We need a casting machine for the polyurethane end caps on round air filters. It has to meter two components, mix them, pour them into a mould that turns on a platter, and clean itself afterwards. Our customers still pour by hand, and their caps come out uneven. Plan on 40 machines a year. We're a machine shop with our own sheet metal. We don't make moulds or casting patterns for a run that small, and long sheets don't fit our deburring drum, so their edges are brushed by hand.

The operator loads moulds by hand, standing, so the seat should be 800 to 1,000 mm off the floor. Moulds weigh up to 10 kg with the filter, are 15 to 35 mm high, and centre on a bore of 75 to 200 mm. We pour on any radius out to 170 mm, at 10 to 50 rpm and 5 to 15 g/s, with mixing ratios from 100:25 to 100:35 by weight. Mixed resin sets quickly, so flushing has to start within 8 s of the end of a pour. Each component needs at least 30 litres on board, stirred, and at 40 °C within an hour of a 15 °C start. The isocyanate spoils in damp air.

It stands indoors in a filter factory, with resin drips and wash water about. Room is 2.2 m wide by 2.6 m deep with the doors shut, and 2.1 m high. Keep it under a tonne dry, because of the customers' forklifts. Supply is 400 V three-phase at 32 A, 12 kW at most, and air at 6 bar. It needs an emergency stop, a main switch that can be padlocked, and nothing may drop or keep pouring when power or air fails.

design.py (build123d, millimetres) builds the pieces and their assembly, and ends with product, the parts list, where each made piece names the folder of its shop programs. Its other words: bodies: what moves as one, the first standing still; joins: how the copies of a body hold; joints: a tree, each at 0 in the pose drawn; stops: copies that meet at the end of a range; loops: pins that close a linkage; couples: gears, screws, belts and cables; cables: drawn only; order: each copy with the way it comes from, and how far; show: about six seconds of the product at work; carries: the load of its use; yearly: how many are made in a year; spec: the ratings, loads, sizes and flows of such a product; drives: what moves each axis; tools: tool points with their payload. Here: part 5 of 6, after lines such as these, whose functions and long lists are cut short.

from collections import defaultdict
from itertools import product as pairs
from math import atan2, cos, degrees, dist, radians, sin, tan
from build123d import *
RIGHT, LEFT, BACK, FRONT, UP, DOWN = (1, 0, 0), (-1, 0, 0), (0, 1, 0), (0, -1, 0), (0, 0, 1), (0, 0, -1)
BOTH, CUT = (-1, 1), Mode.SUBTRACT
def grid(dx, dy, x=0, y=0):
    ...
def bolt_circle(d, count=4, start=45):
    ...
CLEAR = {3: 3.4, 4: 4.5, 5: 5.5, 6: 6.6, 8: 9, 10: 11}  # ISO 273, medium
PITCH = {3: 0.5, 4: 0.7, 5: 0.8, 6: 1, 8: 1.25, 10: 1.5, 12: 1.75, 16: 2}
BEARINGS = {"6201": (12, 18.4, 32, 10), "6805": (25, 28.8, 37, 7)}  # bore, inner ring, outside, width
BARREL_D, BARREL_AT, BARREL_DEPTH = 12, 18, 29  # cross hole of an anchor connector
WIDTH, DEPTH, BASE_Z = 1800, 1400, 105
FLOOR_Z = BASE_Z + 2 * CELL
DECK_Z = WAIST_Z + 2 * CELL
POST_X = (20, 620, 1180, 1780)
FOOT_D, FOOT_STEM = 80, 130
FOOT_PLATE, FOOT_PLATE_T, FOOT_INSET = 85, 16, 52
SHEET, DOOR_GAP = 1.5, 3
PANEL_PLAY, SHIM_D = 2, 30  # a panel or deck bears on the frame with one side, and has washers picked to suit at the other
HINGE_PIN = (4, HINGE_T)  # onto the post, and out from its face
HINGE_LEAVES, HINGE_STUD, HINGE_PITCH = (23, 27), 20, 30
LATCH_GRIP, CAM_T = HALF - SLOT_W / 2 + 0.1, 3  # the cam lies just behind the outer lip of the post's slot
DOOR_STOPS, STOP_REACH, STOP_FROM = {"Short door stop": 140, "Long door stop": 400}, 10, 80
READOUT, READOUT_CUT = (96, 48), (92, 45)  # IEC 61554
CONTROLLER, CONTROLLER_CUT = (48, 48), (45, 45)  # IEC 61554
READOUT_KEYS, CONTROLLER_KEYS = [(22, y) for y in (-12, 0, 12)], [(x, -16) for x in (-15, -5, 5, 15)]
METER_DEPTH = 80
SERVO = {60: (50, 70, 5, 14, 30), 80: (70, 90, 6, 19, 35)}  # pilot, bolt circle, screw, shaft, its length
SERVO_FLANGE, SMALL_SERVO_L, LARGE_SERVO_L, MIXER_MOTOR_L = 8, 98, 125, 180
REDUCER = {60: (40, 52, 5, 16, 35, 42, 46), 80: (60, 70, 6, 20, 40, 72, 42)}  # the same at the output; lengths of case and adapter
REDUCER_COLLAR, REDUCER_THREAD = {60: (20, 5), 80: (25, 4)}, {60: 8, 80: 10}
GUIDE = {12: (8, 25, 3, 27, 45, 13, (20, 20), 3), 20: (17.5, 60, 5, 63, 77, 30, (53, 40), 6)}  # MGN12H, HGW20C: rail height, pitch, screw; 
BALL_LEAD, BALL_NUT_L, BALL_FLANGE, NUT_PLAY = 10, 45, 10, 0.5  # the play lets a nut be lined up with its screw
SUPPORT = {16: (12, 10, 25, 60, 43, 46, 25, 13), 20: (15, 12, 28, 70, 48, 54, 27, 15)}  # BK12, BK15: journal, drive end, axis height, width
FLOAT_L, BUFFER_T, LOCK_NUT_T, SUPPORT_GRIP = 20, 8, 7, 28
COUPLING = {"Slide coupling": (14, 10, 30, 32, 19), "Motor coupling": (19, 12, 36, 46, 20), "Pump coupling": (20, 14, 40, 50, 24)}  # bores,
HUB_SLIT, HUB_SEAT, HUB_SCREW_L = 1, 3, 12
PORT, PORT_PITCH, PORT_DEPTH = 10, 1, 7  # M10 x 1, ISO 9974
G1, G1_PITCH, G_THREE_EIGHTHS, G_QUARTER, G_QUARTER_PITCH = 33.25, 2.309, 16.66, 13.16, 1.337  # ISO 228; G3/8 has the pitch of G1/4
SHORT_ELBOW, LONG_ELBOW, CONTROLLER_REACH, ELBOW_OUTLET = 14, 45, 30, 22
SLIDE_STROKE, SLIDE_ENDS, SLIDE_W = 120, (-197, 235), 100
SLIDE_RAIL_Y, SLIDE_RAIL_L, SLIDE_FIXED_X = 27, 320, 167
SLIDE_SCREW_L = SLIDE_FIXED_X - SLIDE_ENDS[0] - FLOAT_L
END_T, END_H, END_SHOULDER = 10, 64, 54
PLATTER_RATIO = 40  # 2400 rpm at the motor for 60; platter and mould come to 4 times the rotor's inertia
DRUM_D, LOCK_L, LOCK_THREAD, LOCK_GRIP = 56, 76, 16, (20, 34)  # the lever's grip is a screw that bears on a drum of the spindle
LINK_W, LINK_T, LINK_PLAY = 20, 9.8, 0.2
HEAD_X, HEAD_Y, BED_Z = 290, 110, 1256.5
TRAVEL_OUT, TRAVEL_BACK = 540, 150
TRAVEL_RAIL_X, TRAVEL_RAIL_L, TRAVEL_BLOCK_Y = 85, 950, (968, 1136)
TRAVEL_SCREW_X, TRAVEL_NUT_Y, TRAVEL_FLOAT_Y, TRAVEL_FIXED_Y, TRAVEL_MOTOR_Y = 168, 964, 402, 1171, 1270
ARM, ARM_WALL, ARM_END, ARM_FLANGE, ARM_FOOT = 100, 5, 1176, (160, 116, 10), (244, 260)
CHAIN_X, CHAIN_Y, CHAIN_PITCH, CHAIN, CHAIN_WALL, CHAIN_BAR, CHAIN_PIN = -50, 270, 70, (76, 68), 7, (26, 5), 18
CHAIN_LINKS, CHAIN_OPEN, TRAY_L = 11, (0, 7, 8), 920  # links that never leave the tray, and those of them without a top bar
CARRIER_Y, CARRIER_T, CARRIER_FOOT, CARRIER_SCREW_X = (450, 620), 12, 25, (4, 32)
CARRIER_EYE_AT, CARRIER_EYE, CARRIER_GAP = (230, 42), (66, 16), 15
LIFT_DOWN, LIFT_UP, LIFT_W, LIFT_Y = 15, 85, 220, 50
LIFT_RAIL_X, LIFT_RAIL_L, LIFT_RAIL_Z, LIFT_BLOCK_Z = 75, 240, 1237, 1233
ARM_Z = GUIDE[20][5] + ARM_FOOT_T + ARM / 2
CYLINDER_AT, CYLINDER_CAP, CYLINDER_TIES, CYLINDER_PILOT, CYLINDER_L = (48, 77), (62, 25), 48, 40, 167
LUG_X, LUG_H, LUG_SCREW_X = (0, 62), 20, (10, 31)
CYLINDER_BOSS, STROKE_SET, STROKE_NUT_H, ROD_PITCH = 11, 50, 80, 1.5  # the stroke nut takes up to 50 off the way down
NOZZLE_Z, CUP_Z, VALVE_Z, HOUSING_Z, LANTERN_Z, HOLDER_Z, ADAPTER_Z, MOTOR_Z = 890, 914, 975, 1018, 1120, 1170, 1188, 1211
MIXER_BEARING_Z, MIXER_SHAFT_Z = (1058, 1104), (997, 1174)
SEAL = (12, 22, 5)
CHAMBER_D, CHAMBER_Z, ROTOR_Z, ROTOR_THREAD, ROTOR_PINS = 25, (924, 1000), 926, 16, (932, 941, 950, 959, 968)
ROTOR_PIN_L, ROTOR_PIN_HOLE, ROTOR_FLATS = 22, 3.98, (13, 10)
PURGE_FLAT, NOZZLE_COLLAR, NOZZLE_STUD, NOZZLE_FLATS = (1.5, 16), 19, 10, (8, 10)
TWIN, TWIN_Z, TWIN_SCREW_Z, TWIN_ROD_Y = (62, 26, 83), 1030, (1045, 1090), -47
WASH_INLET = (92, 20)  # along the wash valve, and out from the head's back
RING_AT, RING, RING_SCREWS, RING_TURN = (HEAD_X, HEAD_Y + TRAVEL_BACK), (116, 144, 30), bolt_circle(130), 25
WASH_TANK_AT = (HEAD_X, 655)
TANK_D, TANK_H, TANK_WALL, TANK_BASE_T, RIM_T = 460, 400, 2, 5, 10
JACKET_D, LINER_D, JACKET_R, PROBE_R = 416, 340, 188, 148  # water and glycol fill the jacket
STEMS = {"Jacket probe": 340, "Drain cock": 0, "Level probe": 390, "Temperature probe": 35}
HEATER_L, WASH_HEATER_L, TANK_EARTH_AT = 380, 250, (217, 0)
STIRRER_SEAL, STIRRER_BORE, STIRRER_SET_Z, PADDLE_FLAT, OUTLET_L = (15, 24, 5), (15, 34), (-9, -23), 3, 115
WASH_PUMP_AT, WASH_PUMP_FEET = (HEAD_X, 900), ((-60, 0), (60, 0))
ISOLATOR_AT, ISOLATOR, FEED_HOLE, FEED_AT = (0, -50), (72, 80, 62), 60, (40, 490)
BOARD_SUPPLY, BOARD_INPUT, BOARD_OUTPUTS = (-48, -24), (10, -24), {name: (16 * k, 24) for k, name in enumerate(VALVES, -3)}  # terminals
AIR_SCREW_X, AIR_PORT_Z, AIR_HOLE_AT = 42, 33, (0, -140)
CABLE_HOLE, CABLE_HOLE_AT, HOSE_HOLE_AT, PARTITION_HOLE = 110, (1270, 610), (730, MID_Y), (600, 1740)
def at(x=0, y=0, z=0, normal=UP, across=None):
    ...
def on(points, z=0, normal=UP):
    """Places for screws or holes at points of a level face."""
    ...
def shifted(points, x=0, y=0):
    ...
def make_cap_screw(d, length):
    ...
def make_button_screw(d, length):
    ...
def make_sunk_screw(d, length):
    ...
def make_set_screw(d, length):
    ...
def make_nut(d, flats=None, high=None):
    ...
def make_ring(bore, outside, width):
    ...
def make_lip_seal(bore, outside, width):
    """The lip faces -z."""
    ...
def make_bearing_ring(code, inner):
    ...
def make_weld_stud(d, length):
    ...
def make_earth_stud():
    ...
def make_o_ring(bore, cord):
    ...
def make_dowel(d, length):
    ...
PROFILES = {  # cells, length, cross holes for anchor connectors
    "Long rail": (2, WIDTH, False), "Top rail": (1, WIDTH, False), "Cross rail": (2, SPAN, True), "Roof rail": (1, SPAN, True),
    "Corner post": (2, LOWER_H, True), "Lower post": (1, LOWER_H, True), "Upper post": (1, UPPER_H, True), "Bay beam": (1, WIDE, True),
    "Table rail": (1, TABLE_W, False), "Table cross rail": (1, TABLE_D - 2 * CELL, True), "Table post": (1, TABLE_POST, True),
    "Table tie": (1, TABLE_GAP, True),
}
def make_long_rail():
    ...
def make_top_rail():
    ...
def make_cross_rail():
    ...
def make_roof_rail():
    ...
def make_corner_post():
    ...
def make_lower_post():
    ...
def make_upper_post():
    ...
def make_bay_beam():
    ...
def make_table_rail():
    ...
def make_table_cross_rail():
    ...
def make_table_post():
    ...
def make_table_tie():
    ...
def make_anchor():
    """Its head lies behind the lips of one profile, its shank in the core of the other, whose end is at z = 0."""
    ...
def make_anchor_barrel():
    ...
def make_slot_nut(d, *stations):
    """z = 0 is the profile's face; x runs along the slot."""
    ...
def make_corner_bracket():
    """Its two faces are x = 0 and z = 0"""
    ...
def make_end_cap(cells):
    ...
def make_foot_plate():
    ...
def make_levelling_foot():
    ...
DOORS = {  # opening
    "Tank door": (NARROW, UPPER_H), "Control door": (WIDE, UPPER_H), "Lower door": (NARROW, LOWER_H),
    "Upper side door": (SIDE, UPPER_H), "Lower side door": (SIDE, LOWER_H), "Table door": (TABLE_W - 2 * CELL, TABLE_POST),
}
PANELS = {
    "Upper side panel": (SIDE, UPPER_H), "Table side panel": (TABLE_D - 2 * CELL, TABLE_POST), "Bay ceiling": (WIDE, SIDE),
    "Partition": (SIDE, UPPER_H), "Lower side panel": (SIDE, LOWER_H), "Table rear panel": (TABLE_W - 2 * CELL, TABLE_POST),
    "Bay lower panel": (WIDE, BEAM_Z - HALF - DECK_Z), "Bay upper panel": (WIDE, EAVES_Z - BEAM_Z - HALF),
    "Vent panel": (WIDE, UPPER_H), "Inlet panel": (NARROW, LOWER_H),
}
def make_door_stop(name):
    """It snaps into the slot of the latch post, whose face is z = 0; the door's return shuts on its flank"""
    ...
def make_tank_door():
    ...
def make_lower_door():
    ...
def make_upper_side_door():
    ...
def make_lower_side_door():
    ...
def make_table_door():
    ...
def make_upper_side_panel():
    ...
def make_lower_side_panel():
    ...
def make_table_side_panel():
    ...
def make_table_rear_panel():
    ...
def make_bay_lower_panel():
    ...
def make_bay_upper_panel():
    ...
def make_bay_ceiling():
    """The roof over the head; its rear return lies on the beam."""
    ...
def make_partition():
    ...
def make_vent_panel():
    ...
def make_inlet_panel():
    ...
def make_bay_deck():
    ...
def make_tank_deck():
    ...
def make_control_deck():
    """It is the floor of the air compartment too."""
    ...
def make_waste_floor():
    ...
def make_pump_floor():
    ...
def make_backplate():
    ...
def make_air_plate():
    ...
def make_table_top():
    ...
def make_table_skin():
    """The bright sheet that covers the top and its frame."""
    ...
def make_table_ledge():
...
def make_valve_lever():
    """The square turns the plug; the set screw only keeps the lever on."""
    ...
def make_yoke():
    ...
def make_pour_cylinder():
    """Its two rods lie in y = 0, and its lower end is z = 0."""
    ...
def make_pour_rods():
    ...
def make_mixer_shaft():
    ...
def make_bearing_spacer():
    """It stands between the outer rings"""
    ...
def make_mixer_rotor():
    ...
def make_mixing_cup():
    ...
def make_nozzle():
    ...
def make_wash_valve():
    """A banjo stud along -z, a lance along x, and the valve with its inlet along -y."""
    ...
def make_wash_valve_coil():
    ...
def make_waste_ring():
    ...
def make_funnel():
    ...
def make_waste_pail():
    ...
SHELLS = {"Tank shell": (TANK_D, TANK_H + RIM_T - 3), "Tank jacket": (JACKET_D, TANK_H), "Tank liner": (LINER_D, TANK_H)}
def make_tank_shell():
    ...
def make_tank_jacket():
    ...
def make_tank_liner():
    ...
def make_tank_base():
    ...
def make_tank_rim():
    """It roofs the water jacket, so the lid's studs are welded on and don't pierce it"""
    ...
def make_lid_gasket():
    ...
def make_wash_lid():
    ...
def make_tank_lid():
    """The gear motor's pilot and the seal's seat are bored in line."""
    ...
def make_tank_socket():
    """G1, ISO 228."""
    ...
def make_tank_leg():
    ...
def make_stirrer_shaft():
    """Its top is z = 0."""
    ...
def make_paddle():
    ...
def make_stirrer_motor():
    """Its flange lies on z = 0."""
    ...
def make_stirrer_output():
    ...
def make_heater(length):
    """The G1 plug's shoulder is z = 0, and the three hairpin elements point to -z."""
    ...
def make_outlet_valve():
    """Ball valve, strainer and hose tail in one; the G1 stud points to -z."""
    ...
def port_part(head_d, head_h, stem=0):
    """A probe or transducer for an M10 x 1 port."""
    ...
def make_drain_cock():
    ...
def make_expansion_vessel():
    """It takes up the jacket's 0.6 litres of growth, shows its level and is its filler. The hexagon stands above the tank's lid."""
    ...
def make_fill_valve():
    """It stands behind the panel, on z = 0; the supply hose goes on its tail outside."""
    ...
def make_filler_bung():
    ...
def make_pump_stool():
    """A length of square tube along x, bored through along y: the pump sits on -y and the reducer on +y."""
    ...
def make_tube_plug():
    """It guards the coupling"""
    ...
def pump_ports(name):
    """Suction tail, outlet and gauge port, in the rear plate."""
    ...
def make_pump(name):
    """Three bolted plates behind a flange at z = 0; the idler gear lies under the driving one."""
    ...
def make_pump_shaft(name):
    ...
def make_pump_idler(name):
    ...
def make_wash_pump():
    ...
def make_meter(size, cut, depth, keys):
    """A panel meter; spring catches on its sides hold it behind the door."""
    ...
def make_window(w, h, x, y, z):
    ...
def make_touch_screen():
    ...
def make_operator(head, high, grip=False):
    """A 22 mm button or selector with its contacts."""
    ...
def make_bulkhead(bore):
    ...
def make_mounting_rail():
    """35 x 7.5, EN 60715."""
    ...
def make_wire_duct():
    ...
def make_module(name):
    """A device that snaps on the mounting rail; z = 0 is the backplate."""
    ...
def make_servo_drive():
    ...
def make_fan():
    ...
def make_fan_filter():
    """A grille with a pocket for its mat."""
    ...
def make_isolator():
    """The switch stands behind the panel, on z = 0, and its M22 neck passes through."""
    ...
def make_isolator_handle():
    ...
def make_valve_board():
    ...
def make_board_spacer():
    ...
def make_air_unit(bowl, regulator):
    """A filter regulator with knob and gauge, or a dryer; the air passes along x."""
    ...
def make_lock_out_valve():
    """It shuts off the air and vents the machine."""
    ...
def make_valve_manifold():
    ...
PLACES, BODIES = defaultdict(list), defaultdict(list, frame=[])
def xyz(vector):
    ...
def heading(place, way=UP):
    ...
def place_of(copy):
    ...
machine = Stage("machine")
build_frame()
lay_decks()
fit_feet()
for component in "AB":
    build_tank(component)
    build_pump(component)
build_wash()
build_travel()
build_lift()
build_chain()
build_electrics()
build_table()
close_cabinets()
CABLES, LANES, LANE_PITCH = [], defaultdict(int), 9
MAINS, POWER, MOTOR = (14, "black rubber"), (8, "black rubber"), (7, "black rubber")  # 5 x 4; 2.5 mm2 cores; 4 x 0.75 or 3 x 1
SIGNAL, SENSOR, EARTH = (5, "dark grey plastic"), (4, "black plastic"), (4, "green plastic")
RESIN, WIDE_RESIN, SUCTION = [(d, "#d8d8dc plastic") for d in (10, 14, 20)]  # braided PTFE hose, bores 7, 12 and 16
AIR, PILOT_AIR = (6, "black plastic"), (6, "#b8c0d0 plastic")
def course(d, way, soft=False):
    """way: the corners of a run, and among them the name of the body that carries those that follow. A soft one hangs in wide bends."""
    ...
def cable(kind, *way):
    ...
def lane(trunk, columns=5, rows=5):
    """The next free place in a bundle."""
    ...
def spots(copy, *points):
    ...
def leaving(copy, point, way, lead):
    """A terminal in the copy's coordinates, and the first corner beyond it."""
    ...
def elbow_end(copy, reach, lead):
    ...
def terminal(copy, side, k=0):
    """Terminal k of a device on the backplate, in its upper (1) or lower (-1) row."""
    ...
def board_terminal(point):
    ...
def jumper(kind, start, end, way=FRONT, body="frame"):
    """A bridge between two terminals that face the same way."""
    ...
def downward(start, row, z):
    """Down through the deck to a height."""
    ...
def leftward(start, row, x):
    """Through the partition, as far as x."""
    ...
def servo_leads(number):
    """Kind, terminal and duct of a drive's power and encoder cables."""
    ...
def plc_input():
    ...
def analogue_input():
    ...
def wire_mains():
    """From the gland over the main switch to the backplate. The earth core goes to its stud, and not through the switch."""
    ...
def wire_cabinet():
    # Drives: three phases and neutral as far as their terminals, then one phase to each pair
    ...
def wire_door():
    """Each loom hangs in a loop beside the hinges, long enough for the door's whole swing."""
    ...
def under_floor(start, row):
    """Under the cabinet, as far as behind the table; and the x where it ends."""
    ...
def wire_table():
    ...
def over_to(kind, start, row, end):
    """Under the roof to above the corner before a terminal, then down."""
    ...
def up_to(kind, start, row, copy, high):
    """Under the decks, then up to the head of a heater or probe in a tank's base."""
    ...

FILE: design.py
def wire_tanks():
    for n, heater in enumerate(("Heater-1", "Heater-2", "Wash heater-1"), 1):
        up_to(POWER, terminal(f"Heater relay-{n}", -1), 3, heater, 62)
        up_to(SENSOR, terminal("Terminal strip-1", 1, 8 + n), 3, f"Jacket probe-{n}", 22)
        up_to(SENSOR, *analogue_input(), f"Temperature probe-{n}", 22)
        up_to(SENSOR, *analogue_input(), f"Level probe-{n}", 50)
    for k, letter in enumerate("AB"):
        n = k + 1
        over_to(MOTOR, terminal(f"Stirrer relay-{n}", -1), 3, leaving(f"Stirrer motor-{n}", (25, 58, 130), RIGHT, 60))
        for (kind, start, row), plug in zip(servo_leads(5 + k), servo_plugs(80, LARGE_SERVO_L)):
            way, end = downward(start, row, 560), leaving(f"Large servo-{n}", Vector(plug) + Vector(0, 7, 0), BACK, 120)
            cable(kind, *way, (1100, *way[-1][1:]), *end[::-1])
        way = downward(*analogue_input(), 540)
        cable(SIGNAL, *way, (1100, *way[-1][1:]), *leaving(f"Pressure sensor-{n}", (0, 0, 60), UP, 80)[::-1])
        tail = (place_of(f"Pump {letter}-1") * pump_ports(letter)[0]).position
        cable(SUCTION, *leaving(f"Outlet valve-{n}", (0, 0, OUTLET_L), UP, 120), tail + Vector(0, 0, 120), tail)
    over_to(SENSOR, board_terminal(BOARD_OUTPUTS["fill"]), None, spots("Fill valve-1", (-14, 36, 28), (-300, 36, 28), (-475, 36, 100)))
    cable(RESIN, *leaving("Fill valve-1", (0, 0, 66), UP, 120), *elbow_end("Short elbow-7", SHORT_ELBOW, 180)[::-1])
    vent, pail = elbow_end("Short elbow-8", SHORT_ELBOW, 20), (RING_AT[0] + 106, RING_AT[1])  # the wash tank breathes and overflows into the pail
    cable(RESIN, *vent, (560, 655, vent[1].Z + 20), *up_hose_hole(1150)[::-1], (660, 560, 560), (*pail, 560), (*pail, FLOOR_Z + 290))
    inlet = leaving("Wash pump-1", (0, -60, 40), FRONT, WASH_PUMP_AT[1] - WASH_TANK_AT[1] - 60)
    cable(SUCTION, *spots("Outlet valve-3", (0, 0, OUTLET_L)), *inlet[::-1])


def wire_earths():
    jumper(EARTH, terminal("Terminal strip-1", -1), *spots("Earth screw-1", (0, 0, 6)))
    jumper(EARTH, terminal("Terminal strip-1", -1, 15), *spots("Earth screw-2", (0, 0, 6)))
    way, x = under_floor(terminal("Terminal strip-1", 1, 2), 3)
    end = leaving("Earth screw-3", (0, 0, 6), UP, 40)
    cable(EARTH, *way, (x, end[1].Y, BASE_Z - 8), *end[::-1])
    for n, k in ((1, 4), (2, 5)):
        over_to(EARTH, terminal("Terminal strip-1", 1, k), 3, spots(f"Tank earth stud-{n}", (0, 0, 12)))
    over_to(EARTH, terminal("Terminal strip-1", 1, 7), 3, leaving("Tank earth stud-3", (3, 0, 8), RIGHT, 80))


def up_hose_hole(z):
    """From the pump compartment up between the tanks to a height."""
    x, y = shifted([[1.4 * v for v in lane("hoses", 4, 3)]], *HOSE_HOLE_AT)[0]
    return [(x, y, 560), (x, y, z)]


def air_outlet(k):
    """From a port on the manifold's top to under the tanks."""
    way = leaving("Valve manifold-1", (9 * k - 27, 35, 24), BACK, 50 + 7 * k)
    return [*way, (1400, 540 - 7 * k, way[1].Z), (1000, 540 - 7 * k, 560)]


def pipe_air():
    inlet, hole = leaving("Air inlet-1", (0, 0, -14), DOWN, 300), place_of("Grommet-3").position + Vector(-25, 0, 20)
    end = leaving("Lock-out valve-1", (27, 0, AIR_PORT_Z), RIGHT, 40)
    cable((8, AIR[1]), *inlet, hole + Vector(0, 150, 0), hole - Vector(0, 120, 0), (end[1].X, hole.Y - 120, end[1].Z), *end[::-1])
    jumper((8, AIR[1]), *spots("Lock-out valve-1", (-27, 0, AIR_PORT_Z)), *spots("Filter regulator-1", (-27, 0, AIR_PORT_Z)), LEFT)
    cable((8, AIR[1]), *spots("Filter regulator-1", (27, 0, AIR_PORT_Z)), *spots("Air dryer-1", (-27, 0, AIR_PORT_Z)))
    cable((8, AIR[1]), *spots("Air dryer-1", (27, 0, AIR_PORT_Z)), *spots("Valve manifold-1", (-33, 0, AIR_PORT_Z)))
    feed = leaving("Blanket regulator-1", (27, 0, AIR_PORT_Z), RIGHT, 45)
    start = spots("Valve manifold-1", (33, 0, AIR_PORT_Z))[0]
    cable((8, AIR[1]), start, (feed[1].X, start.Y, start.Z), *feed[::-1])
    for k, elbow in enumerate(("Short elbow-2", "Short elbow-5")):  # dry air at 20 mbar over the two components
        start, end = leaving("Blanket regulator-1", (-27, 0, AIR_PORT_Z), LEFT, 30 + 8 * k), elbow_end(elbow, SHORT_ELBOW, 40)
        cable(AIR, *start, (start[1].X, 480 - 7 * k, start[1].Z), (1400, 480 - 7 * k, 560), (1000, 540 - 7 * k, 560), *up_hose_hole(1560), (end[1].X, end[1].Y, 1560), *end[::-1])
    cable(AIR, *air_outlet(2), (480, 560, 560), (480, WASH_PUMP_AT[1] + 100, 400), *leaving("Wash pump-1", (0, 30, 66), BACK, 70)[::-1])
    for k, valve in enumerate(("pour", "purge air", "wash pump")):
        start, (x, y) = board_terminal(BOARD_OUTPUTS[valve]), shifted([lane("deck", 5, 7)], *CABLE_HOLE_AT)[0]
        end = leaving("Valve manifold-1", (21 * k - 21, 50, 70), UP, 110)
        cable(SIGNAL, start, (start.X, 625, start.Z), (1285, 625, start.Z + 10), (1275, 625, 1500), (x, y, DECK_Z + 60), (x, y, end[1].Z), *end[::-1])
    way, end = downward(*analogue_input(), 600), leaving("Filter regulator-1", (0, 0, 78), UP, 60)
    cable(SIGNAL, *way, (end[1].X, end[1].Y, 560), *end[::-1])


def wire_travel():
    for (kind, start, row), plug in zip(servo_leads(2), servo_plugs(80, LARGE_SERVO_L)):
        over_to(kind, start, row, spots("Large servo-3", Vector(plug) + Vector(0, 7, 0)))
    for k in (1, 2):
        end = leaving(f"Proximity switch-{k}", (0, 0, 24.5), UP, 68)
        over_to(SENSOR, *plc_input(), end)


def head_line(kind, bed, source, *way, soft=False):
    """From its source through every link of the drag chain, and on to the head. bed: where it lies in the chain's section."""
    (d, finish), (u, v), (*pins, end) = kind, bed, chain_pins()
    mouth = (end * Pos(u, CHAIN_PITCH / 2, v)).position
    y = mouth.Y - CHAIN_PITCH + u
    knots = course(d, [*source, (POST_X[1] + 30, y, mouth.Z), (mouth.X, y, mouth.Z), mouth])
    knots += [[f"chain {k}", xyz((pin * Pos(u, CHAIN_PITCH / 2, v)).position), heading(pin, FRONT)] for k, pin in enumerate(pins, 1)][::-1]
    knots += course(d, ["travel", (pins[0] * Pos(u, -CHAIN_PITCH / 2, v)).position, *way], soft)
    CABLES.append({"d": d, "finish": finish, "through": knots})


def wire_head():
    def tank_return(elbow):
        end = elbow_end(elbow, SHORT_ELBOW, 50)
        return [*end, (end[1].X, end[1].Y, 1560), (800, 760, 1650)]

    def pump_feed(elbow):
        return [*elbow_end(elbow, SHORT_ELBOW, 60), *up_hose_hole(1600)]

    def head(x, y, z):
        return (HEAD_X + x, HEAD_Y + y, z)

    middle = place_of("Drag chain-1").position

    # Out of the chain's front end and down the left side: component B, the air of the pour cylinder, and the head's cables
    def left(kind, bed, source, *way):
        head_line(kind, bed, source, middle + Vector(bed[0], -75, bed[1]), *way)

    for k, (source, elbow) in enumerate(((pump_feed("Short elbow-6"), "Long elbow-2"), (tank_return("Short elbow-4"), "Return throttle-2"))):
        left(RESIN, (11 * k - 23, -2), source, head(-128, 70 + 11 * k, 1320), "lift", head(-128 + 4 * k, 8 + 12 * k, 1120), *elbow_end(elbow, LONG_ELBOW, 30)[::-1])
    for k, z in enumerate((22, 70)):
        left(PILOT_AIR, (9 * k - 24, -14), [*air_outlet(3 + k), *up_hose_hole(1600)], head(-145, 52 + 7 * k, 1320), "lift", head(-112 + 7 * k, -10, 1130 + 20 * k),
             *leaving("Pour cylinder-1", (-TWIN[0] / 2, 8, z), LEFT, 30)[::-1])
    for k, ((kind, start, row), plug) in enumerate(zip(servo_leads(1), servo_plugs(80, MIXER_MOTOR_L))):
        left(kind, (9 * k - 2, -2), leftward(start, row, 900), "lift", *leaving("Mixer motor-1", Vector(plug) - Vector(9, 0, 0), LEFT, 46)[::-1])
    left(SENSOR, (4, -17), leftward(board_terminal(BOARD_OUTPUTS["wash"]), None, 900), head(-122, 100, 1400), "lift", head(-122, 100, 1000), head(60, 100, 1000),
         *leaving("Wash valve coil-1", (WASH_INLET[0] + 24, 0, WASH_INLET[1] + 10), UP, 36)[::-1])
    # The reed switches' lead goes round the back of the lift cylinder, because the mixer motor rises in front of it
    behind, end = middle + Vector(16, -46, -2), leaving("Lift cylinder-1", (32, -24, 43), RIGHT, 25)
    head_line(SENSOR, (16, -2), leftward(*plc_input(), 900), behind, (end[1].X, behind.Y, end[1].Z), *end[::-1])
    for k in (1, 2):
        start, end = leaving("Pilot valve-1", (11, 26 - 16 * k, 11), RIGHT, 20 + 8 * k), elbow_end(f"Speed controller-{k}", CONTROLLER_REACH, 30 + 8 * k)
        cable(AIR, "travel", *start, (start[1].X, start[1].Y, 1270), *end[::-1])

    # Out of the open links, through the carriers and down the right side: component A, the wash, air, and the lift's valve
    def right(kind, u, source, *way, soft=False):
        x, y, z = HEAD_X + CARRIER_EYE_AT[0] + u, CHAIN_OPEN[-1] * CHAIN_PITCH, BED_Z + ARM_Z + ARM / 2 + CARRIER_EYE_AT[1]
        head_line(kind, (u, 15), source, middle + Vector(u, y + 60, 15), middle + Vector(u, y - 20 + u / 2, 85), (x, CARRIER_Y[1] + 100 + u / 2, z), (x, CARRIER_Y[1], z),
                  (x, CARRIER_Y[0], z), (x, 215, z), *way, soft=soft)

    right(RESIN, -25, pump_feed("Short elbow-3"), head(196, 90, 1215), "lift", head(82, 3, 1085), *spots("Long elbow-1", (ELBOW_OUTLET, 0, LONG_ELBOW)))
    right(WIDE_RESIN, -12, tank_return("Short elbow-1"), head(198, 102, 1205), "lift", head(84, 20, 1085), *spots("Return throttle-1", (ELBOW_OUTLET, 0, LONG_ELBOW)))
    right(RESIN, 1, [*leaving("Wash pump-1", (0, 0, 146), UP, 200), *up_hose_hole(1600)], head(208, 104, 1205), head(140, 62, 1140), "lift", head(148, 56, 1066),
          *leaving("Wash valve-1", (WASH_INLET[0], -ELBOW_OUTLET, WASH_INLET[1]), FRONT, 30)[::-1])
    right(AIR, 10, [*air_outlet(5), *up_hose_hole(1600)], head(222, 80, 1110), "lift", head(125, -28, 962), *elbow_end("Purge elbow-1", SHORT_ELBOW, 30)[::-1], soft=True)
    right(PILOT_AIR, 17, [*air_outlet(6), *up_hose_hole(1600)], head(195, 100, 1205), *leaving("Pilot valve-1", (11, 18, 11), RIGHT, 25)[::-1])
    for k, valve in enumerate(("lift up", "lift down")):
        right(SENSOR, 23 + 5 * k, leftward(board_terminal(BOARD_OUTPUTS[valve]), None, 900), head(214, 104 - 6 * k, 1200), head(170, 100 - 10 * k, 1150),
              *leaving("Pilot valve-1", (10, -33, 8 + 12 * k), RIGHT, 20)[::-1])


wire_mains()
wire_cabinet()
wire_door()
wire_table()
wire_tanks()
wire_earths()
pipe_air()
wire_travel()
wire_head()


def copies(piece, shape):
    return [place * shape for place in PLACES[piece]]


if __name__ == "__main__":
    assembly = Compound(children=[
        *copies("Long rail", make_long_rail()),  # Long rail
        *copies("Lower post", make_lower_post()),  # Lower post
        *copies("Anchor barrel", make_anchor_barrel()),  # Anchor barrel
        *copies("Anchor", make_anchor()),  # Anchor
        *copies("Corner post", make_corner_post()),  # Corner post
        *copies("Upper post", make_upper_post()),  # Upper post
        *copies("Bay beam", make_bay_beam()),  # Bay beam
        *copies("Top rail", make_top_rail()),  # Top rail
        *copies("Cross rail", make_cross_rail()),  # Cross rail
        *copies("Roof rail", make_roof_rail()),  # Roof rail
        *copies("Table rail", make_table_rail()),  # Table rail
        *copies("Table post", make_table_post()),  # Table post
        *copies("Table cross rail", make_table_cross_rail()),  # Table cross rail
        *copies("Table tie", make_table_tie()),  # Table tie
        *copies("Corner bracket", make_corner_bracket()),  # Corner bracket
        *copies("Slot nut M8", make_slot_nut(8)),  # Slot nut M8
        *copies("Tall end cap", make_end_cap(2)),  # Tall end cap
        *copies("End cap", make_end_cap(1)),  # End cap
        *copies("Bay deck", make_bay_deck()),  # Bay deck
        *copies("Slot nut M6", make_slot_nut(6)),  # Slot nut M6
        *copies("Shim", make_ring(CLEAR[6], SHIM_D, PANEL_PLAY)),  # Shim
        *copies("Waste floor", make_waste_floor()),  # Waste floor
        *copies("Tank deck", make_tank_deck()),  # Tank deck
        *copies("Pump floor", make_pump_floor()),  # Pump floor
        *copies("Control deck", make_control_deck()),  # Control deck
        *copies("Deep grommet", make_grommet(4)),  # Deep grommet
        *copies("Grommet", make_grommet(3)),  # Grommet
        *copies("Foot plate", make_foot_plate()),  # Foot plate
        *copies("Levelling foot", make_levelling_foot()),  # Levelling foot
        *copies("Tank base", make_tank_base()),  # Tank base
        *copies("Tank socket", make_tank_socket()),  # Tank socket
        *copies("Tank leg", make_tank_leg()),  # Tank leg
        *copies("Tank liner", make_tank_liner()),  # Tank liner
        *copies("Tank jacket", make_tank_jacket()),  # Tank jacket
        *copies("Tank rim", make_tank_rim()),  # Tank rim
        *copies("Tank shell", make_tank_shell()),  # Tank shell
        *copies("Tank earth stud", make_earth_stud()),  # Tank earth stud
        *copies("Tank foam", make_ring(JACKET_D, TANK_D - 2 * TANK_WALL, TANK_H)),  # Tank foam
        *copies("Lid gasket", make_lid_gasket()),  # Lid gasket
        *copies("Tank lid", make_tank_lid()),  # Tank lid
        *copies("Weld stud", make_weld_stud(8, 16)),  # Weld stud
        *copies("Lid stud", make_weld_stud(8, 20)),  # Lid stud
        *copies("Stirrer seal", make_lip_seal(*STIRRER_SEAL)),  # Stirrer seal
        *copies("Stirrer motor", make_stirrer_motor()),  # Stirrer motor
        *copies("Stirrer output", make_stirrer_output()),  # Stirrer output
        *copies("Stirrer shaft", make_stirrer_shaft()),  # Stirrer shaft
        *copies("Paddle", make_paddle()),  # Paddle
        *copies("Short elbow", make_elbow(SHORT_ELBOW)),  # Short elbow
        *copies("Expansion vessel", make_expansion_vessel()),  # Expansion vessel
        *copies("Drain cock", make_drain_cock()),  # Drain cock
        *copies("Jacket probe", port_part(18, 22, STEMS["Jacket probe"])),  # Jacket probe
        *copies("Level probe", port_part(22, 50, STEMS["Level probe"])),  # Level probe
        *copies("Temperature probe", port_part(18, 22, STEMS["Temperature probe"])),  # Temperature probe
        *copies("Filler bung", make_filler_bung()),  # Filler bung
        *copies("Outlet valve", make_outlet_valve()),  # Outlet valve
        *copies("Heater", make_heater(HEATER_L)),  # Heater
        *copies("Pump stool", make_pump_stool()),  # Pump stool
        *copies("Pump reducer case", make_reducer_case(80)),  # Pump reducer case
        *copies("Pump reducer adapter", make_reducer_adapter(80)),  # Pump reducer adapter
        *copies("Pump reducer output", make_reducer_output(80)),  # Pump reducer output
        *copies("Pump reducer input", make_reducer_input(80)),  # Pump reducer input
        *copies("Large servo", make_servo(80, LARGE_SERVO_L)),  # Large servo
        *copies("Large servo rotor", make_servo_rotor(80, LARGE_SERVO_L)),  # Large servo rotor
        *copies("Pump coupling", make_coupling("Pump coupling")),  # Pump coupling
        *copies("Pump A", make_pump("A")),  # Pump A
        *copies("Pump A shaft", make_pump_shaft("A")),  # Pump A shaft
        *copies("Pump A idler", make_pump_idler("A")),  # Pump A idler
        *copies("Tube plug", make_tube_plug()),  # Tube plug
        *copies("Pressure sensor", port_part(22, 60)),  # Pressure sensor
        *copies("Pump B", make_pump("B")),  # Pump B
        *copies("Pump B shaft", make_pump_shaft("B")),  # Pump B shaft
        *copies("Pump B idler", make_pump_idler("B")),  # Pump B idler
        *copies("Wash lid", make_wash_lid()),  # Wash lid
        *copies("Wash heater", make_heater(WASH_HEATER_L)),  # Wash heater
        *copies("Wash pump", make_wash_pump()),  # Wash pump
        *copies("Fill valve", make_fill_valve()),  # Fill valve
        *copies("Waste pail", make_waste_pail()),  # Waste pail
        *copies("Waste ring", make_waste_ring()),  # Waste ring
        *copies("Funnel", make_funnel()),  # Funnel
        *copies("Bed ledge", make_bed_ledge()),  # Bed ledge
        *copies("Travel bed", make_travel_bed()),  # Travel bed
        *copies("Travel rail", make_guide_rail(20, TRAVEL_RAIL_L)),  # Travel rail
        *copies("Travel block", make_guide_block(20)),  # Travel block
        *copies("Sensor bracket", make_sensor_bracket()),  # Sensor bracket
        *copies("Proximity switch", make_sensor()),  # Proximity switch
        *copies("Arm", make_arm()),  # Arm
        *copies("Arm foot", make_arm_foot()),  # Arm foot
        *copies("Arm flange", make_arm_flange()),  # Arm flange
        *copies("Travel screw", make_ball_screw(20, TRAVEL_FIXED_Y - TRAVEL_FLOAT_Y, TRAVEL_MOTOR_Y - SERVO[80][4] - TRAVEL_FIXED_Y - 1)),  # Travel screw
        *copies("Travel nut", make_ball_nut(20)),  # Travel nut
        *copies("Nut block", make_nut_block()),  # Nut block
        *copies("Travel buffer", make_ring(24, 34, BUFFER_T)),  # Travel buffer
        *copies("Travel fixed support", make_support(20, SUPPORT[20][6])),  # Travel fixed support
        *copies("Travel fixed rings", make_support_rings(20, SUPPORT[20][6], 2)),  # Travel fixed rings
        *copies("Travel floating support", make_support(20, FLOAT_L)),  # Travel floating support
        *copies("Travel floating rings", make_support_rings(20, FLOAT_L)),  # Travel floating rings
        *copies("Travel lock nut", make_nut(15, 22, LOCK_NUT_T)),  # Travel lock nut
        *copies("Travel motor plate", make_travel_motor_plate()),  # Travel motor plate
        *copies("Motor coupling", make_coupling("Motor coupling")),  # Motor coupling
        *copies("Chain tray", make_chain_tray()),  # Chain tray
        *copies("Drag chain", make_drag_chain()),  # Drag chain
        *copies("Chain link", make_chain_link()),  # Chain link
        *copies("Chain end", make_chain_end()),  # Chain end
        *copies("Chain anchor", make_chain_anchor()),  # Chain anchor
        *copies("Hose carrier", make_hose_carrier()),  # Hose carrier
        *copies("Lift base", make_lift_base()),  # Lift base
        *copies("Lift rail", make_guide_rail(20, LIFT_RAIL_L)),  # Lift rail
        *copies("Lift block", make_guide_block(20)),  # Lift block
        *copies("Cylinder mount", make_cylinder_mount()),  # Cylinder mount
        *copies("Lift cylinder", make_lift_cylinder()),  # Lift cylinder
        *copies("Lift barrel", make_lift_barrel()),  # Lift barrel
        *copies("Lift rod", make_lift_rod()),  # Lift rod
        *copies("Speed controller", make_elbow(CONTROLLER_REACH, G_QUARTER)),  # Speed controller
        *copies("Stroke nut", make_stroke_nut()),  # Stroke nut
        *copies("Rod nut", make_nut(16, 24, 8)),  # Rod nut
        *copies("Rod lug", make_rod_lug()),  # Rod lug
        *copies("Lift plate", make_lift_plate()),  # Lift plate
        *copies("Hose clamp", make_hose_clamp()),  # Hose clamp
        *copies("Valve bracket", make_valve_bracket()),  # Valve bracket
        *copies("Pilot valve", make_pilot_valve()),  # Pilot valve
        *copies("Head holder", make_head_holder()),  # Head holder
        *copies("Valve body", make_valve_body()),  # Valve body
        *copies("Shaft seal", make_lip_seal(*SEAL)),  # Shaft seal
        *copies("Bearing housing", make_bearing_housing()),  # Bearing housing
        *copies("Mixer shaft", make_mixer_shaft()),  # Mixer shaft
        *copies("Bearing 6201 inner", make_bearing_ring("6201", True)),  # Bearing 6201 inner

        *copies("Bearing 6201 outer", make_bearing_ring("6201", False)),  # Bearing 6201 outer
        *copies("Bearing spacer", make_bearing_spacer()),  # Bearing spacer
        *copies("Lantern", make_lantern()),  # Lantern
        *copies("Motor adapter", make_motor_adapter()),  # Motor adapter
        *copies("Mixer motor", make_servo(80, MIXER_MOTOR_L)),  # Mixer motor
        *copies("Mixer motor rotor", make_servo_rotor(80, MIXER_MOTOR_L)),  # Mixer motor rotor
        *copies("Mixer rotor", make_mixer_rotor()),  # Mixer rotor
        *copies("Rotor pin", make_dowel(4, ROTOR_PIN_L)),  # Rotor pin
        *copies("Mixing cup", make_mixing_cup()),  # Mixing cup
        *copies("Nozzle", make_nozzle()),  # Nozzle
        *copies("Purge elbow", make_elbow(SHORT_ELBOW)),  # Purge elbow
        *copies("Valve plug", make_valve_plug()),  # Valve plug
        *copies("Valve lever", make_valve_lever()),  # Valve lever
        *copies("Pour cylinder", make_pour_cylinder()),  # Pour cylinder
        *copies("Pour rods", make_pour_rods()),  # Pour rods
        *copies("Yoke", make_yoke()),  # Yoke
        *copies("Long elbow", make_elbow(LONG_ELBOW)),  # Long elbow
        *copies("Return throttle", make_return_throttle()),  # Return throttle
        *copies("Plug keeper", make_plug_keeper()),  # Plug keeper
        *copies("Wash valve", make_wash_valve()),  # Wash valve
        *copies("Wash valve coil", make_wash_valve_coil()),  # Wash valve coil
        *copies("Holder cap", make_holder_cap()),  # Holder cap
        *copies("Backplate", make_backplate()),  # Backplate
        *copies("Mounting rail", make_mounting_rail()),  # Mounting rail
        *copies("Wire duct", make_wire_duct()),  # Wire duct
        *copies("Isolator", make_isolator()),  # Isolator
        *copies("Isolator handle", make_isolator_handle()),  # Isolator handle
        *copies("Distribution block", make_module("Distribution block")),  # Distribution block
        *copies("Drive terminals", make_module("Drive terminals")),  # Drive terminals
        *copies("Heater contactor", make_module("Heater contactor")),  # Heater contactor
        *copies("Fuse block", make_module("Fuse block")),  # Fuse block
        *copies("Drive breaker", make_module("Drive breaker")),  # Drive breaker
        *copies("Control breaker", make_module("Control breaker")),  # Control breaker
        *copies("Breaker", make_module("Breaker")),  # Breaker
        *copies("Contactor", make_module("Contactor")),  # Contactor
        *copies("Safety relay", make_module("Safety relay")),  # Safety relay
        *copies("Power supply", make_module("Power supply")),  # Power supply
        *copies("PLC", make_module("PLC")),  # PLC
        *copies("Analogue module", make_module("Analogue module")),  # Analogue module
        *copies("Heater relay", make_module("Heater relay")),  # Heater relay
        *copies("Stirrer relay", make_module("Stirrer relay")),  # Stirrer relay
        *copies("Terminal strip", make_module("Terminal strip")),  # Terminal strip
        *copies("Servo drive", make_servo_drive()),  # Servo drive
        *copies("Fan", make_fan()),  # Fan
        *copies("Fan filter", make_fan_filter()),  # Fan filter
        *copies("Small grommet", make_grommet(4, FEED_HOLE)),  # Small grommet
        *copies("Earth screw", make_cap_screw(6, 10)),  # Earth screw
        *copies("Board spacer", make_board_spacer()),  # Board spacer
        *copies("Valve board", make_valve_board()),  # Valve board
        *copies("Air plate", make_air_plate()),  # Air plate
        *copies("Lock-out valve", make_lock_out_valve()),  # Lock-out valve
        *copies("Filter regulator", make_air_unit(100, True)),  # Filter regulator
        *copies("Air dryer", make_air_unit(120, False)),  # Air dryer
        *copies("Valve manifold", make_valve_manifold()),  # Valve manifold
        *copies("Blanket regulator", make_air_unit(10, True)),  # Blanket regulator
        *copies("Table ledge", make_table_ledge()),  # Table ledge
        *copies("Table top", make_table_top()),  # Table top
        *copies("Table skin", make_table_skin()),  # Table skin
        *copies("Slide base", make_slide_base()),  # Slide base
        *copies("Slide rail", make_guide_rail(12, SLIDE_RAIL_L)),  # Slide rail
        *copies("Slide block", make_guide_block(12)),  # Slide block
        *copies("Slide screw", make_ball_screw(16, SLIDE_SCREW_L, SLIDE_ENDS[1] + END_T - SERVO[60][4] - SLIDE_FIXED_X - 1)),  # Slide screw
        *copies("Slide nut", make_ball_nut(16)),  # Slide nut
        *copies("Slide carriage", make_slide_carriage()),  # Slide carriage
        *copies("Slide buffer", make_ring(21, 28, BUFFER_T)),  # Slide buffer
        *copies("Slide fixed support", make_support(16, SUPPORT[16][6])),  # Slide fixed support
        *copies("Slide fixed rings", make_support_rings(16, SUPPORT[16][6], 2)),  # Slide fixed rings
        *copies("Slide floating support", make_support(16, FLOAT_L)),  # Slide floating support
        *copies("Slide floating rings", make_support_rings(16, FLOAT_L)),  # Slide floating rings
        *copies("Slide lock nut", make_nut(12, 19, LOCK_NUT_T)),  # Slide lock nut
        *copies("Slide end", make_slide_end()),  # Slide end
        *copies("Slide motor plate", make_slide_motor_plate()),  # Slide motor plate
        *copies("Small servo", make_servo(60, SMALL_SERVO_L)),  # Small servo
        *copies("Small servo rotor", make_servo_rotor(60, SMALL_SERVO_L)),  # Small servo rotor
        *copies("Slide coupling", make_coupling("Slide coupling")),  # Slide coupling
        *copies("Slide cover", make_slide_cover()),  # Slide cover
        *copies("Saddle", make_saddle()),  # Saddle
        *copies("Platter reducer case", make_reducer_case(60)),  # Platter reducer case
        *copies("Platter reducer adapter", make_reducer_adapter(60)),  # Platter reducer adapter
        *copies("Platter reducer output", make_reducer_output(60)),  # Platter reducer output
        *copies("Platter reducer input", make_reducer_input(60)),  # Platter reducer input
        *copies("Spindle", make_spindle()),  # Spindle
        *copies("Chuck disc", make_chuck_disc()),  # Chuck disc
        *copies("Bearing 6805 inner", make_bearing_ring("6805", True)),  # Bearing 6805 inner
        *copies("Bearing 6805 outer", make_bearing_ring("6805", False)),  # Bearing 6805 outer
        *copies("Chuck lever", make_chuck_lever()),  # Chuck lever
        *copies("Chuck lock", make_chuck_lock()),  # Chuck lock
        *copies("Index collar", make_index_collar()),  # Index collar
        *copies("Chuck link", make_chuck_link()),  # Chuck link
        *copies("Shoulder screw", make_shoulder_screw()),  # Shoulder screw
        *copies("Jaw slider", make_jaw_slider()),  # Jaw slider
        *copies("Platter", make_platter()),  # Platter
        *copies("Jaw", make_jaw()),  # Jaw
        *copies("Locator", make_locator()),  # Locator
        *copies("Table side panel", make_table_side_panel()),  # Table side panel
        *copies("Table rear panel", make_table_rear_panel()),  # Table rear panel
        *copies("Partition", make_partition()),  # Partition
        *copies("Upper side panel", make_upper_side_panel()),  # Upper side panel
        *copies("Lower side panel", make_lower_side_panel()),  # Lower side panel
        *copies("Bay lower panel", make_bay_lower_panel()),  # Bay lower panel
        *copies("Bay upper panel", make_bay_upper_panel()),  # Bay upper panel
        *copies("Bay ceiling", make_bay_ceiling()),  # Bay ceiling
        *copies("Inlet panel", make_inlet_panel()),  # Inlet panel
        *copies("Vent panel", make_vent_panel()),  # Vent panel
        *copies("Thin grommet", make_grommet(SHEET)),  # Thin grommet
        *copies("Mains gland", make_bulkhead(15)),  # Mains gland
        *copies("Panel nut M22", make_nut(22, 27, 5)),  # Panel nut M22
        *copies("Air inlet", make_bulkhead(8.5)),  # Air inlet
        *copies("Roof", make_roof()),  # Roof
        *copies("Tank door", make_tank_door()),  # Tank door
        *copies("Latch case", make_latch_case()),  # Latch case
        *copies("Latch handle", make_latch_handle()),  # Latch handle
        *copies("Latch cam", make_latch_cam()),  # Latch cam
        *copies("Long door stop", make_door_stop("Long door stop")),  # Long door stop
        *copies("Short door stop", make_door_stop("Short door stop")),  # Short door stop
        *copies("Hinge frame leaf", make_hinge_frame_leaf()),  # Hinge frame leaf
        *copies("Hinge door leaf", make_hinge_door_leaf()),  # Hinge door leaf
        *copies("Double slot nut M5", make_slot_nut(5, -HINGE_PITCH / 2, HINGE_PITCH / 2)),  # Double slot nut M5
        *copies("Control door", make_control_door()),  # Control door
        *copies("Earth stud", make_earth_stud()),  # Earth stud
        *copies("Readout", make_meter(READOUT, READOUT_CUT, METER_DEPTH, READOUT_KEYS)),  # Readout
        *copies("Readout window", make_window(52, 34, -14, 0, 5)),  # Readout window
        *copies("Controller", make_meter(CONTROLLER, CONTROLLER_CUT, METER_DEPTH, CONTROLLER_KEYS)),  # Controller
        *copies("Controller window", make_window(44, 31, 0, 6.5, 5)),  # Controller window
        *copies("Touch screen", make_touch_screen()),  # Touch screen
        *copies("Screen foil", make_window(246, 184, 0, 0, 6)),  # Screen foil
        *copies("Screen glass", make_window(222, 125, 0, 0, 7)),  # Screen glass
        *copies("Selector", make_operator(24, 17, True)),  # Selector
        *copies("Stop button", make_operator(40, 32)),  # Stop button
        *copies("Push button", make_operator(29, 17)),  # Push button
        *copies("Legend plate", make_window(39, 18, 0, 0, 0)),  # Legend plate
        *copies("Lower door", make_lower_door()),  # Lower door
        *copies("Upper side door", make_upper_side_door()),  # Upper side door
        *copies("Lower side door", make_lower_side_door()),  # Lower side door
        *copies("Table door", make_table_door()),  # Table door
        *copies("Button screw M4x6", make_button_screw(4, 6)),  # Button screw M4x6
        *copies("Button screw M5x10", make_button_screw(5, 10)),  # Button screw M5x10
        *copies("Button screw M5x12", make_button_screw(5, 12)),  # Button screw M5x12
        *copies("Button screw M5x20", make_button_screw(5, 20)),  # Button screw M5x20
        *copies("Button screw M6x10", make_button_screw(6, 10)),  # Button screw M6x10
        *copies("Button screw M6x12", make_button_screw(6, 12)),  # Button screw M6x12
        *copies("Button screw M6x16", make_button_screw(6, 16)),  # Button screw M6x16
        *copies("Button screw M6x20", make_button_screw(6, 20)),  # Button screw M6x20
        *copies("Button screw M8x16", make_button_screw(8, 16)),  # Button screw M8x16
        *copies("Button screw M8x25", make_button_screw(8, 25)),  # Button screw M8x25
        *copies("Button screw M8x35", make_button_screw(8, 35)),  # Button screw M8x35
        *copies("Cap screw M3x8", make_cap_screw(3, 8)),  # Cap screw M3x8
        *copies("Cap screw M3x10", make_cap_screw(3, 10)),  # Cap screw M3x10
        *copies("Cap screw M3x30", make_cap_screw(3, 30)),  # Cap screw M3x30
        *copies("Cap screw M4x8", make_cap_screw(4, 8)),  # Cap screw M4x8
        *copies("Cap screw M4x10", make_cap_screw(4, 10)),  # Cap screw M4x10
        *copies("Cap screw M4x12", make_cap_screw(4, 12)),  # Cap screw M4x12
        *copies("Cap screw M4x20", make_cap_screw(4, 20)),  # Cap screw M4x20
        *copies("Cap screw M4x25", make_cap_screw(4, 25)),  # Cap screw M4x25
        *copies("Cap screw M4x30", make_cap_screw(4, 30)),  # Cap screw M4x30
        *copies("Cap screw M4x40", make_cap_screw(4, 40)),  # Cap screw M4x40
        *copies("Cap screw M5x10", make_cap_screw(5, 10)),  # Cap screw M5x10
        *copies("Cap screw M5x12", make_cap_screw(5, 12)),  # Cap screw M5x12
        *copies("Cap screw M5x16", make_cap_screw(5, 16)),  # Cap screw M5x16
        *copies("Cap screw M5x20", make_cap_screw(5, 20)),  # Cap screw M5x20
        *copies("Cap screw M5x30", make_cap_screw(5, 30)),  # Cap screw M5x30
        *copies("Cap screw M6x14", make_cap_screw(6, 14)),  # Cap screw M6x14
        *copies("Cap screw M6x16", make_cap_screw(6, 16)),  # Cap screw M6x16
        *copies("Cap screw M6x20", make_cap_screw(6, 20)),  # Cap screw M6x20
        *copies("Cap screw M6x25", make_cap_screw(6, 25)),  # Cap screw M6x25
        *copies("Cap screw M6x35", make_cap_screw(6, 35)),  # Cap screw M6x35
        *copies("Cap screw M6x40", make_cap_screw(6, 40)),  # Cap screw M6x40
        *copies("Cap screw M6x50", make_cap_screw(6, 50)),  # Cap screw M6x50
        *copies("Cap screw M6x130", make_cap_screw(6, 130)),  # Cap screw M6x130
        *copies("Cap screw M8x20", make_cap_screw(8, 20)),  # Cap screw M8x20
        *copies("Cap screw M8x25", make_cap_screw(8, 25)),  # Cap screw M8x25
        *copies("Cap screw M8x40", make_cap_screw(8, 40)),  # Cap screw M8x40
        *copies("Dowel 5x20", make_dowel(5, 20)),  # Dowel 5x20
        *copies("Dowel 6x20", make_dowel(6, 20)),  # Dowel 6x20
        *copies("Dowel 8x20", make_dowel(8, 20)),  # Dowel 8x20
        *copies("Nut M4", make_nut(4)),  # Nut M4
        *copies("Nut M5", make_nut(5)),  # Nut M5
        *copies("Nut M6", make_nut(6)),  # Nut M6
        *copies("Nut M8", make_nut(8)),  # Nut M8
        *copies("Nut M16", make_nut(16)),  # Nut M16
        *copies("O-ring 7x1.5", make_o_ring(7, 1.5)),  # O-ring 7x1.5
        *copies("O-ring 9x1.5", make_o_ring(9, 1.5)),  # O-ring 9x1.5
        *copies("O-ring 27x1.5", make_o_ring(27, 1.5)),  # O-ring 27x1.5
        *copies("Set screw M3x6", make_set_screw(3, 6)),  # Set screw M3x6
        *copies("Set screw M5x6", make_set_screw(5, 6)),  # Set screw M5x6
        *copies("Set screw M5x8", make_set_screw(5, 8)),  # Set screw M5x8
        *copies("Set screw M5x16", make_set_screw(5, 16)),  # Set screw M5x16
        *copies("Sunk screw M5x12", make_sunk_screw(5, 12)),  # Sunk screw M5x12
        *copies("Sunk screw M5x16", make_sunk_screw(5, 16)),  # Sunk screw M5x16
    ])


# ---------------------------------------------------------------- The product

def made(material, finish, *names, **more):
    return {name: {"folder": name.lower().replace(" ", "_"), "material": material, "finish": finish, **more} for name in names}


def bought(what, finish, grams, *threads, **more):
    return {"bought": what, "finish": finish, "grams": grams, **({"threads": list(threads)} if threads else {}), **more}


def thread(d, place, depth, male=False, pitch=None):
    """A thread that runs from a place along its -z."""
    return {"male": male, "d": d, "pitch": pitch or PITCH[d], "from": xyz(place.position), "to": xyz((place * Pos(0, 0, -depth)).position)}


def threads(d, places, depth, male=False, pitch=None):
    return [thread(d, place, depth, male, pitch) for place in places]


def servo(name, what, grams):
    return {name: bought(what, "#26262a paint", round(0.8 * grams)), name + " rotor": bought(what, STEEL, round(0.2 * grams))}


def reducer(name, what, frame, grams):
    face = -sum(REDUCER[frame][5:])
    return {
        name + " case": bought(what, "#b9a485 paint", round(0.4 * grams), *threads(REDUCER[frame][2], on(bolt_circle(REDUCER[frame][1])), REDUCER_THREAD[frame])),
        name + " adapter": bought(what, "#26262a paint", round(0.2 * grams), *threads(SERVO[frame][2], on(bolt_circle(SERVO[frame][1]), face, DOWN), 10)),
        name + " output": bought(what, STEEL, round(0.3 * grams)),
        name + " input": bought(what, STEEL, round(0.1 * grams), thread(5, at(SERVO[frame][3] / 2 + 8, 0, face + 18, RIGHT), 8)),
    }


def ball_screw(name, d, grams):
    journal, length = SUPPORT[d][0], SUPPORT[d][6]
    what, fixed, floating = f"ball screw SFU{d}{BALL_LEAD} with machined ends", f"support BK{journal} with paired angular-contact bearings", f"floating bearing support BF{journal}"
    return {
        name + " screw": bought(what, STEEL, grams, thread(journal, at(z=length + 2 + LOCK_NUT_T), LOCK_NUT_T + 1, True, 1)), name + " nut": bought(what, STEEL, 15 * d),
        name + " fixed support": bought(fixed, DARK, 20 * d), name + " fixed rings": bought(fixed, STEEL, 50),
        name + " floating support": bought(floating, DARK, 17 * d), name + " floating rings": bought(floating, STEEL, 30),
        name + " lock nut": bought(f"shaft lock nut M{journal} x 1", DARK, 12, thread(journal, at(z=LOCK_NUT_T), LOCK_NUT_T, pitch=1)),
        name + " buffer": bought(f"self-adhesive ring buffer for {d} screw, 90 Shore A", "black rubber", 4, material="rubber NBR"),
    }


def guide(name, what, size, rail, block):
    top, pattern, screw = GUIDE[size][5:]
    return {name + " rail": bought(what, STEEL, rail), name + " block": bought(what, STEEL, block, *threads(screw, on(grid(pattern[1], pattern[0]), top), top / 3))}


def pump(letter, what, grams):
    return {f"Pump {letter}": bought(what, STEEL, grams, *threads(PORT, pump_ports(letter)[1:], PORT_DEPTH, pitch=PORT_PITCH)),
            f"Pump {letter} shaft": bought(what, STEEL, 190), f"Pump {letter} idler": bought(what, STEEL, 90)}


def run_out(slide):
    """The head runs out while the slide sets the radius. Link by link the chain lies down in its tray; the pins that stay in the bend follow."""
    stations = [*range(0, TRAVEL_OUT, 2 * CHAIN_PITCH), TRAVEL_OUT]
    for start, end in zip(stations, stations[1:]):
        pins = enumerate(zip(chain_turns(end), chain_turns(), chain_turns(TRAVEL_OUT)[:-1]), 1)
        chain = {f"chain {k}": turn - first for k, (turn, first, last) in pins if not (first and first == last)}
        yield {"move": {"travel": end, "slide": slide * end / TRAVEL_OUT, **chain}, "seconds": (end - start) / 160, "steady": True}


CREAM, BLUE, BLACK, GREY = "#d9d3c7 paint", "#0e86c0 anodised aluminium", "black plastic", "light grey plastic"
ALUMINIUM, STAINLESS, STEEL, ZINC, DARK = "anodised aluminium", "stainless steel", "steel", "zinc steel", "blackened steel"
STUD = thread(PORT, at(), PORT_DEPTH - 1, True, PORT_PITCH)
BARREL = thread(22, at(), 14, True, 1.5)
STANDARDS = {"Cap screw": "ISO4762", "Button screw": "ISO7380", "Sunk screw": "ISO10642", "Set screw": "ISO4026", "Nut": "ISO4032", "Dowel": "ISO2338", "O-ring": "ORING"}
LIFT_CYLINDER = "air cylinder SCJ 50 x 100, stroke adjustable by 50, with two reed switches"
POUR_CYLINDER = "twin-rod air cylinder TN 20 x 20"
LATCH = "flush quarter-turn latch with detent and key lock"
STIRRER = "AC gear motor 230 V 120 W, 25:1"
WASH_VALVE = "solenoid wash valve 24 V 5 W with check valve"
METER, THERMOSTAT, PANEL = "pressure readout 96 x 48, 24 V 3 W", "temperature controller 48 x 48, 24 V 3 W", "touch screen 10.1 inch, 24 V 8 W"

PIECES = {
    **made("aluminium 6063-T6", ALUMINIUM, *PROFILES, "Sensor bracket"),
    **made("aluminium 5052-H32", ALUMINIUM, "Slide cover"),
    **made("steel DC01", CREAM, *DOORS, *PANELS, "Roof"),
    **made("steel DC01", "dark grey paint", "Chain tray"),
    **made("mild steel S235", CREAM, "Tank deck", "Control deck", "Waste floor", "Pump floor"),
    **made("galvanised steel DX51D", ZINC, "Backplate", "Air plate"),
    **made("mild steel S235", ZINC, "Foot plate", threads=[thread(16, at(FOOT_INSET, FOOT_INSET), FOOT_PLATE_T)]),
    **made("mild steel S235", ZINC, "Table ledge", "Bed ledge"),
    **made("mild steel S235", "dark grey paint", "Travel bed", "Arm", "Arm foot", "Arm flange", "Pump stool", "Chain anchor"),
    **made("stainless steel 304", STAINLESS, "Bay deck", "Table top", "Table skin", "Valve bracket", *SHELLS, "Tank base", "Tank rim", "Tank lid", "Wash lid", "Tank socket", "Tank leg", "Stirrer shaft", "Paddle"),
    **made("aluminium 6061-T6", ALUMINIUM, "Slide base", "Slide end", "Slide motor plate", "Slide carriage", "Travel motor plate", "Nut block", "Lift base", "Lift plate",
           "Cylinder mount", "Hose clamp", "Motor adapter", "Lantern", "Bearing housing", "Yoke"),
    **made("aluminium 6061-T6", ALUMINIUM, "Rod lug", threads=[thread(16, rod_eye(), LUG_H, pitch=1.5)]),
    **made("aluminium 6061-T6", BLUE, "Saddle", "Platter", "Chuck disc", "Chuck link", "Jaw slider", "Jaw", "Head holder", "Holder cap", "Waste ring"),
    **made("aluminium 6061-T6", BLUE, "Chuck lever", threads=[thread(6, lock_thread(), LOCK_THREAD)]),
    **made("acetal (POM)", "#2468e6 plastic", "Locator"),
    **made("acetal (POM)", BLACK, "Hose carrier"),
    **made("brass C360", "brass", "Valve lever", "Plug keeper"),
    **made("stainless steel 303", STAINLESS, "Spindle", "Index collar", "Valve body", "Bearing spacer"),
    **made("stainless steel 420", STAINLESS, "Valve plug"),
    **made("stainless steel 420", STAINLESS, "Mixer shaft", threads=[thread(8, at(z=-2.5), 10.5, True)]),
    **made("stainless steel 303", STAINLESS, "Mixer rotor", threads=[thread(8, at(z=MIXER_SHAFT_Z[0] - ROTOR_Z), ROTOR_THREAD)]),
    **made("stainless steel 303", STAINLESS, "Mixing cup", threads=[thread(PORT, at(normal=DOWN), CHAMBER_Z[0] - CUP_Z, pitch=PORT_PITCH)]),
    **made("stainless steel 303", STAINLESS, "Nozzle", threads=[thread(PORT, at(z=CUP_Z - NOZZLE_Z + NOZZLE_STUD), NOZZLE_STUD - 1.5, True, PORT_PITCH)]),
    **made("FR4", "green plastic", "Valve board"),

    **{name: {"bought": f"{STANDARDS[kind]} {size}"} for name in PLACES for kind, _, size in [name.rpartition(" ")] if kind in STANDARDS and size[-1].isdigit()},
    **{f"Bearing {code} {ring}": {"bought": "BEARING " + code} for code in BEARINGS for ring in ("inner", "outer")},
    "Rotor pin": {"bought": f"ISO2338 4x{ROTOR_PIN_L}", "finish": STAINLESS, "material": "stainless steel 304"},
    "Shoulder screw": bought("shoulder screw ISO 7379 8 x 10, M6", DARK, 11, thread(6, at(z=-LINK_T - LINK_PLAY), 11, True)),
    "Chuck lock": bought("steel clamping screw M6 with brass tip and fluted aluminium grip", BLUE, 45, thread(6, at(z=32), 30, True)),
    # The earth wires' ring lugs, toothed washers and the studs' nuts go with the wires
    "Earth screw": {"bought": "ISO4762 M6x10", "finish": "brass"},
    "Earth stud": bought("flanged earth weld stud M6 x 12", "copper", 5, material="mild steel S235"),
    "Tank earth stud": bought("flanged earth weld stud M6 x 12, A2", STAINLESS, 5, material="stainless steel 304"),
    "Weld stud": bought("weld stud M8 x 16, A2", STAINLESS, 6, thread(8, at(z=16), 14, True), material="stainless steel 304"),
    "Lid stud": bought("weld stud M8 x 20, A2", STAINLESS, 8, thread(8, at(z=20), 18, True), material="stainless steel 304"),

    "Anchor": bought("anchor connector for slot 8", ZINC, 12, thread(6, at(z=BARREL_AT + 10), 23, True)),
    "Anchor barrel": bought("anchor connector for slot 8", ZINC, 10, thread(6, at(BARREL_D / 2, 0, 0, RIGHT), BARREL_D)),
    **{f"Slot nut M{d}": bought(f"self-holding slot nut M{d}, slot 8", ZINC, 10, thread(d, at(z=-1.3), 7)) for d in (6, 8)},
    "Double slot nut M5": bought("self-holding double slot nut 2 x M5, slot 8", ZINC, 30, *threads(5, on([(s * HINGE_PITCH / 2, 0) for s in BOTH], -1.3), 7)),
    "Corner bracket": bought("die-cast corner bracket 40 x 40, slot 8", ALUMINIUM, 45),
    "End cap": bought("profile end cap 40 x 40", BLACK, 5, material="PA6"),
    "Tall end cap": bought("profile end cap 80 x 40", BLACK, 10, material="PA6"),
    "Levelling foot": bought("levelling foot 80, M16 stem", "chrome", 520, thread(16, at(z=FOOT_STEM), FOOT_STEM - 34, True)),
    "Hinge frame leaf": bought("cabinet hinge 50 x 50, 180 degrees", "black paint", 45),
    "Hinge door leaf": bought("cabinet hinge 50 x 50, 180 degrees", "black paint", 45, *threads(5, on([(-HINGE_STUD, s * HINGE_PITCH / 2) for s in BOTH], -HINGE_PIN[1]), 9, True)),
    "Latch case": bought(LATCH, "chrome", 70, thread(22, at(), LATCH_GRIP - 0.1, True, 1.5)),
    "Latch handle": bought(LATCH, "chrome", 35, thread(5, at(0, 0, 0.2 - LATCH_GRIP - CAM_T, DOWN), 12)),
    "Latch cam": bought("latch cam 60", ZINC, 26),
    **{name: bought(f"snap-in door stop strip for slot 8, {length} long", BLACK, round(length / 10), material="PVC") for name, length in DOOR_STOPS.items()},
    "Shim": bought("shim washer 6.6 x 30, from a set of 0.5 to 3.5", STAINLESS, 11, material="stainless steel 304"),
    "Panel nut M22": bought("panel nut M22 x 1.5", ZINC, 10, thread(22, at(z=5), 5, pitch=1.5)),
    "Grommet": bought("snap-in grommet 110 for 3 mm sheet", "black rubber", 12, material="rubber EPDM"),
    "Thin grommet": bought("snap-in grommet 110 for 1.5 mm sheet", "black rubber", 11, material="rubber EPDM"),
    "Deep grommet": bought("snap-in grommet 110 for 4 mm sheet", "black rubber", 13, material="rubber EPDM"),
    "Small grommet": bought("snap-in grommet 60 for 4 mm sheet", "black rubber", 7, material="rubber EPDM"),

    **servo("Small servo", "AC servo motor 230 V 400 W, 1.27 N m, 17-bit encoder", 1300),
    **servo("Large servo", "AC servo motor 230 V 750 W, 2.4 N m, 17-bit encoder", 2600),
    **servo("Mixer motor", "AC servo motor 230 V 750 W, 2.4 N m, 5000 rpm, with encoder", 3400),
    **reducer("Platter reducer", f"two-stage planetary reducer 60, {PLATTER_RATIO}:1, 16 shaft on tapered roller bearings for 110 N m of tilt", 60, 1400),
    **reducer("Pump reducer", "planetary reducer PLE80, 15:1", 80, 2800),
    **ball_screw("Slide", 16, 600), **ball_screw("Travel", 20, 1950),
    **guide("Slide", "linear guide MGN12H", 12, 210, 55), **guide("Travel", "linear guide HGW20C, long", 20, 2100, 400), **guide("Lift", "linear guide HGW20C, short", 20, 530, 400),
    "Pump coupling": bought("keyed jaw coupling, bores 20 and 14", ALUMINIUM, 120, *threads(5, coupling_screws("Pump coupling"), 8)),
    **{name: bought(f"backlash-free jaw coupling with clamping hubs, bores {a} and {b}", ALUMINIUM, 3 * d, *threads(4, [p * Pos(0, 0, -HUB_SEAT - HUB_SLIT / 2) for p in coupling_screws(name)], 9.5))
       for name, (a, b, d, *_) in COUPLING.items() if name != "Pump coupling"},
    **{name: bought("drag chain 58 x 62 inside, 70 pitch, with snap-open bars", BLACK, 115 * count, material="PA6-GF30") for name, count in (("Drag chain", CHAIN_LINKS), ("Chain link", 1), ("Chain end", 1))},
    "Proximity switch": bought("inductive proximity switch M8 x 1, 3 mm on any metal, 24 V", "chrome", 15, thread(8, at(), 7.5, True, 1)),

    "Lift cylinder": bought(LIFT_CYLINDER, "#3c4658 paint", 600, *threads(6, on(grid(CYLINDER_TIES, CYLINDER_TIES), 0, DOWN), 14), *threads(G_QUARTER, cylinder_ports(), PORT_DEPTH, pitch=G_QUARTER_PITCH)),
    "Lift barrel": bought(LIFT_CYLINDER, ALUMINIUM, 130),
    "Lift rod": bought(LIFT_CYLINDER, "chrome", 900, thread(16, at(z=-88), 31, True, 1.5), thread(16, at(z=CYLINDER_L + CYLINDER_BOSS + LIFT_DOWN + STROKE_NUT_H), STROKE_NUT_H, True, ROD_PITCH)),
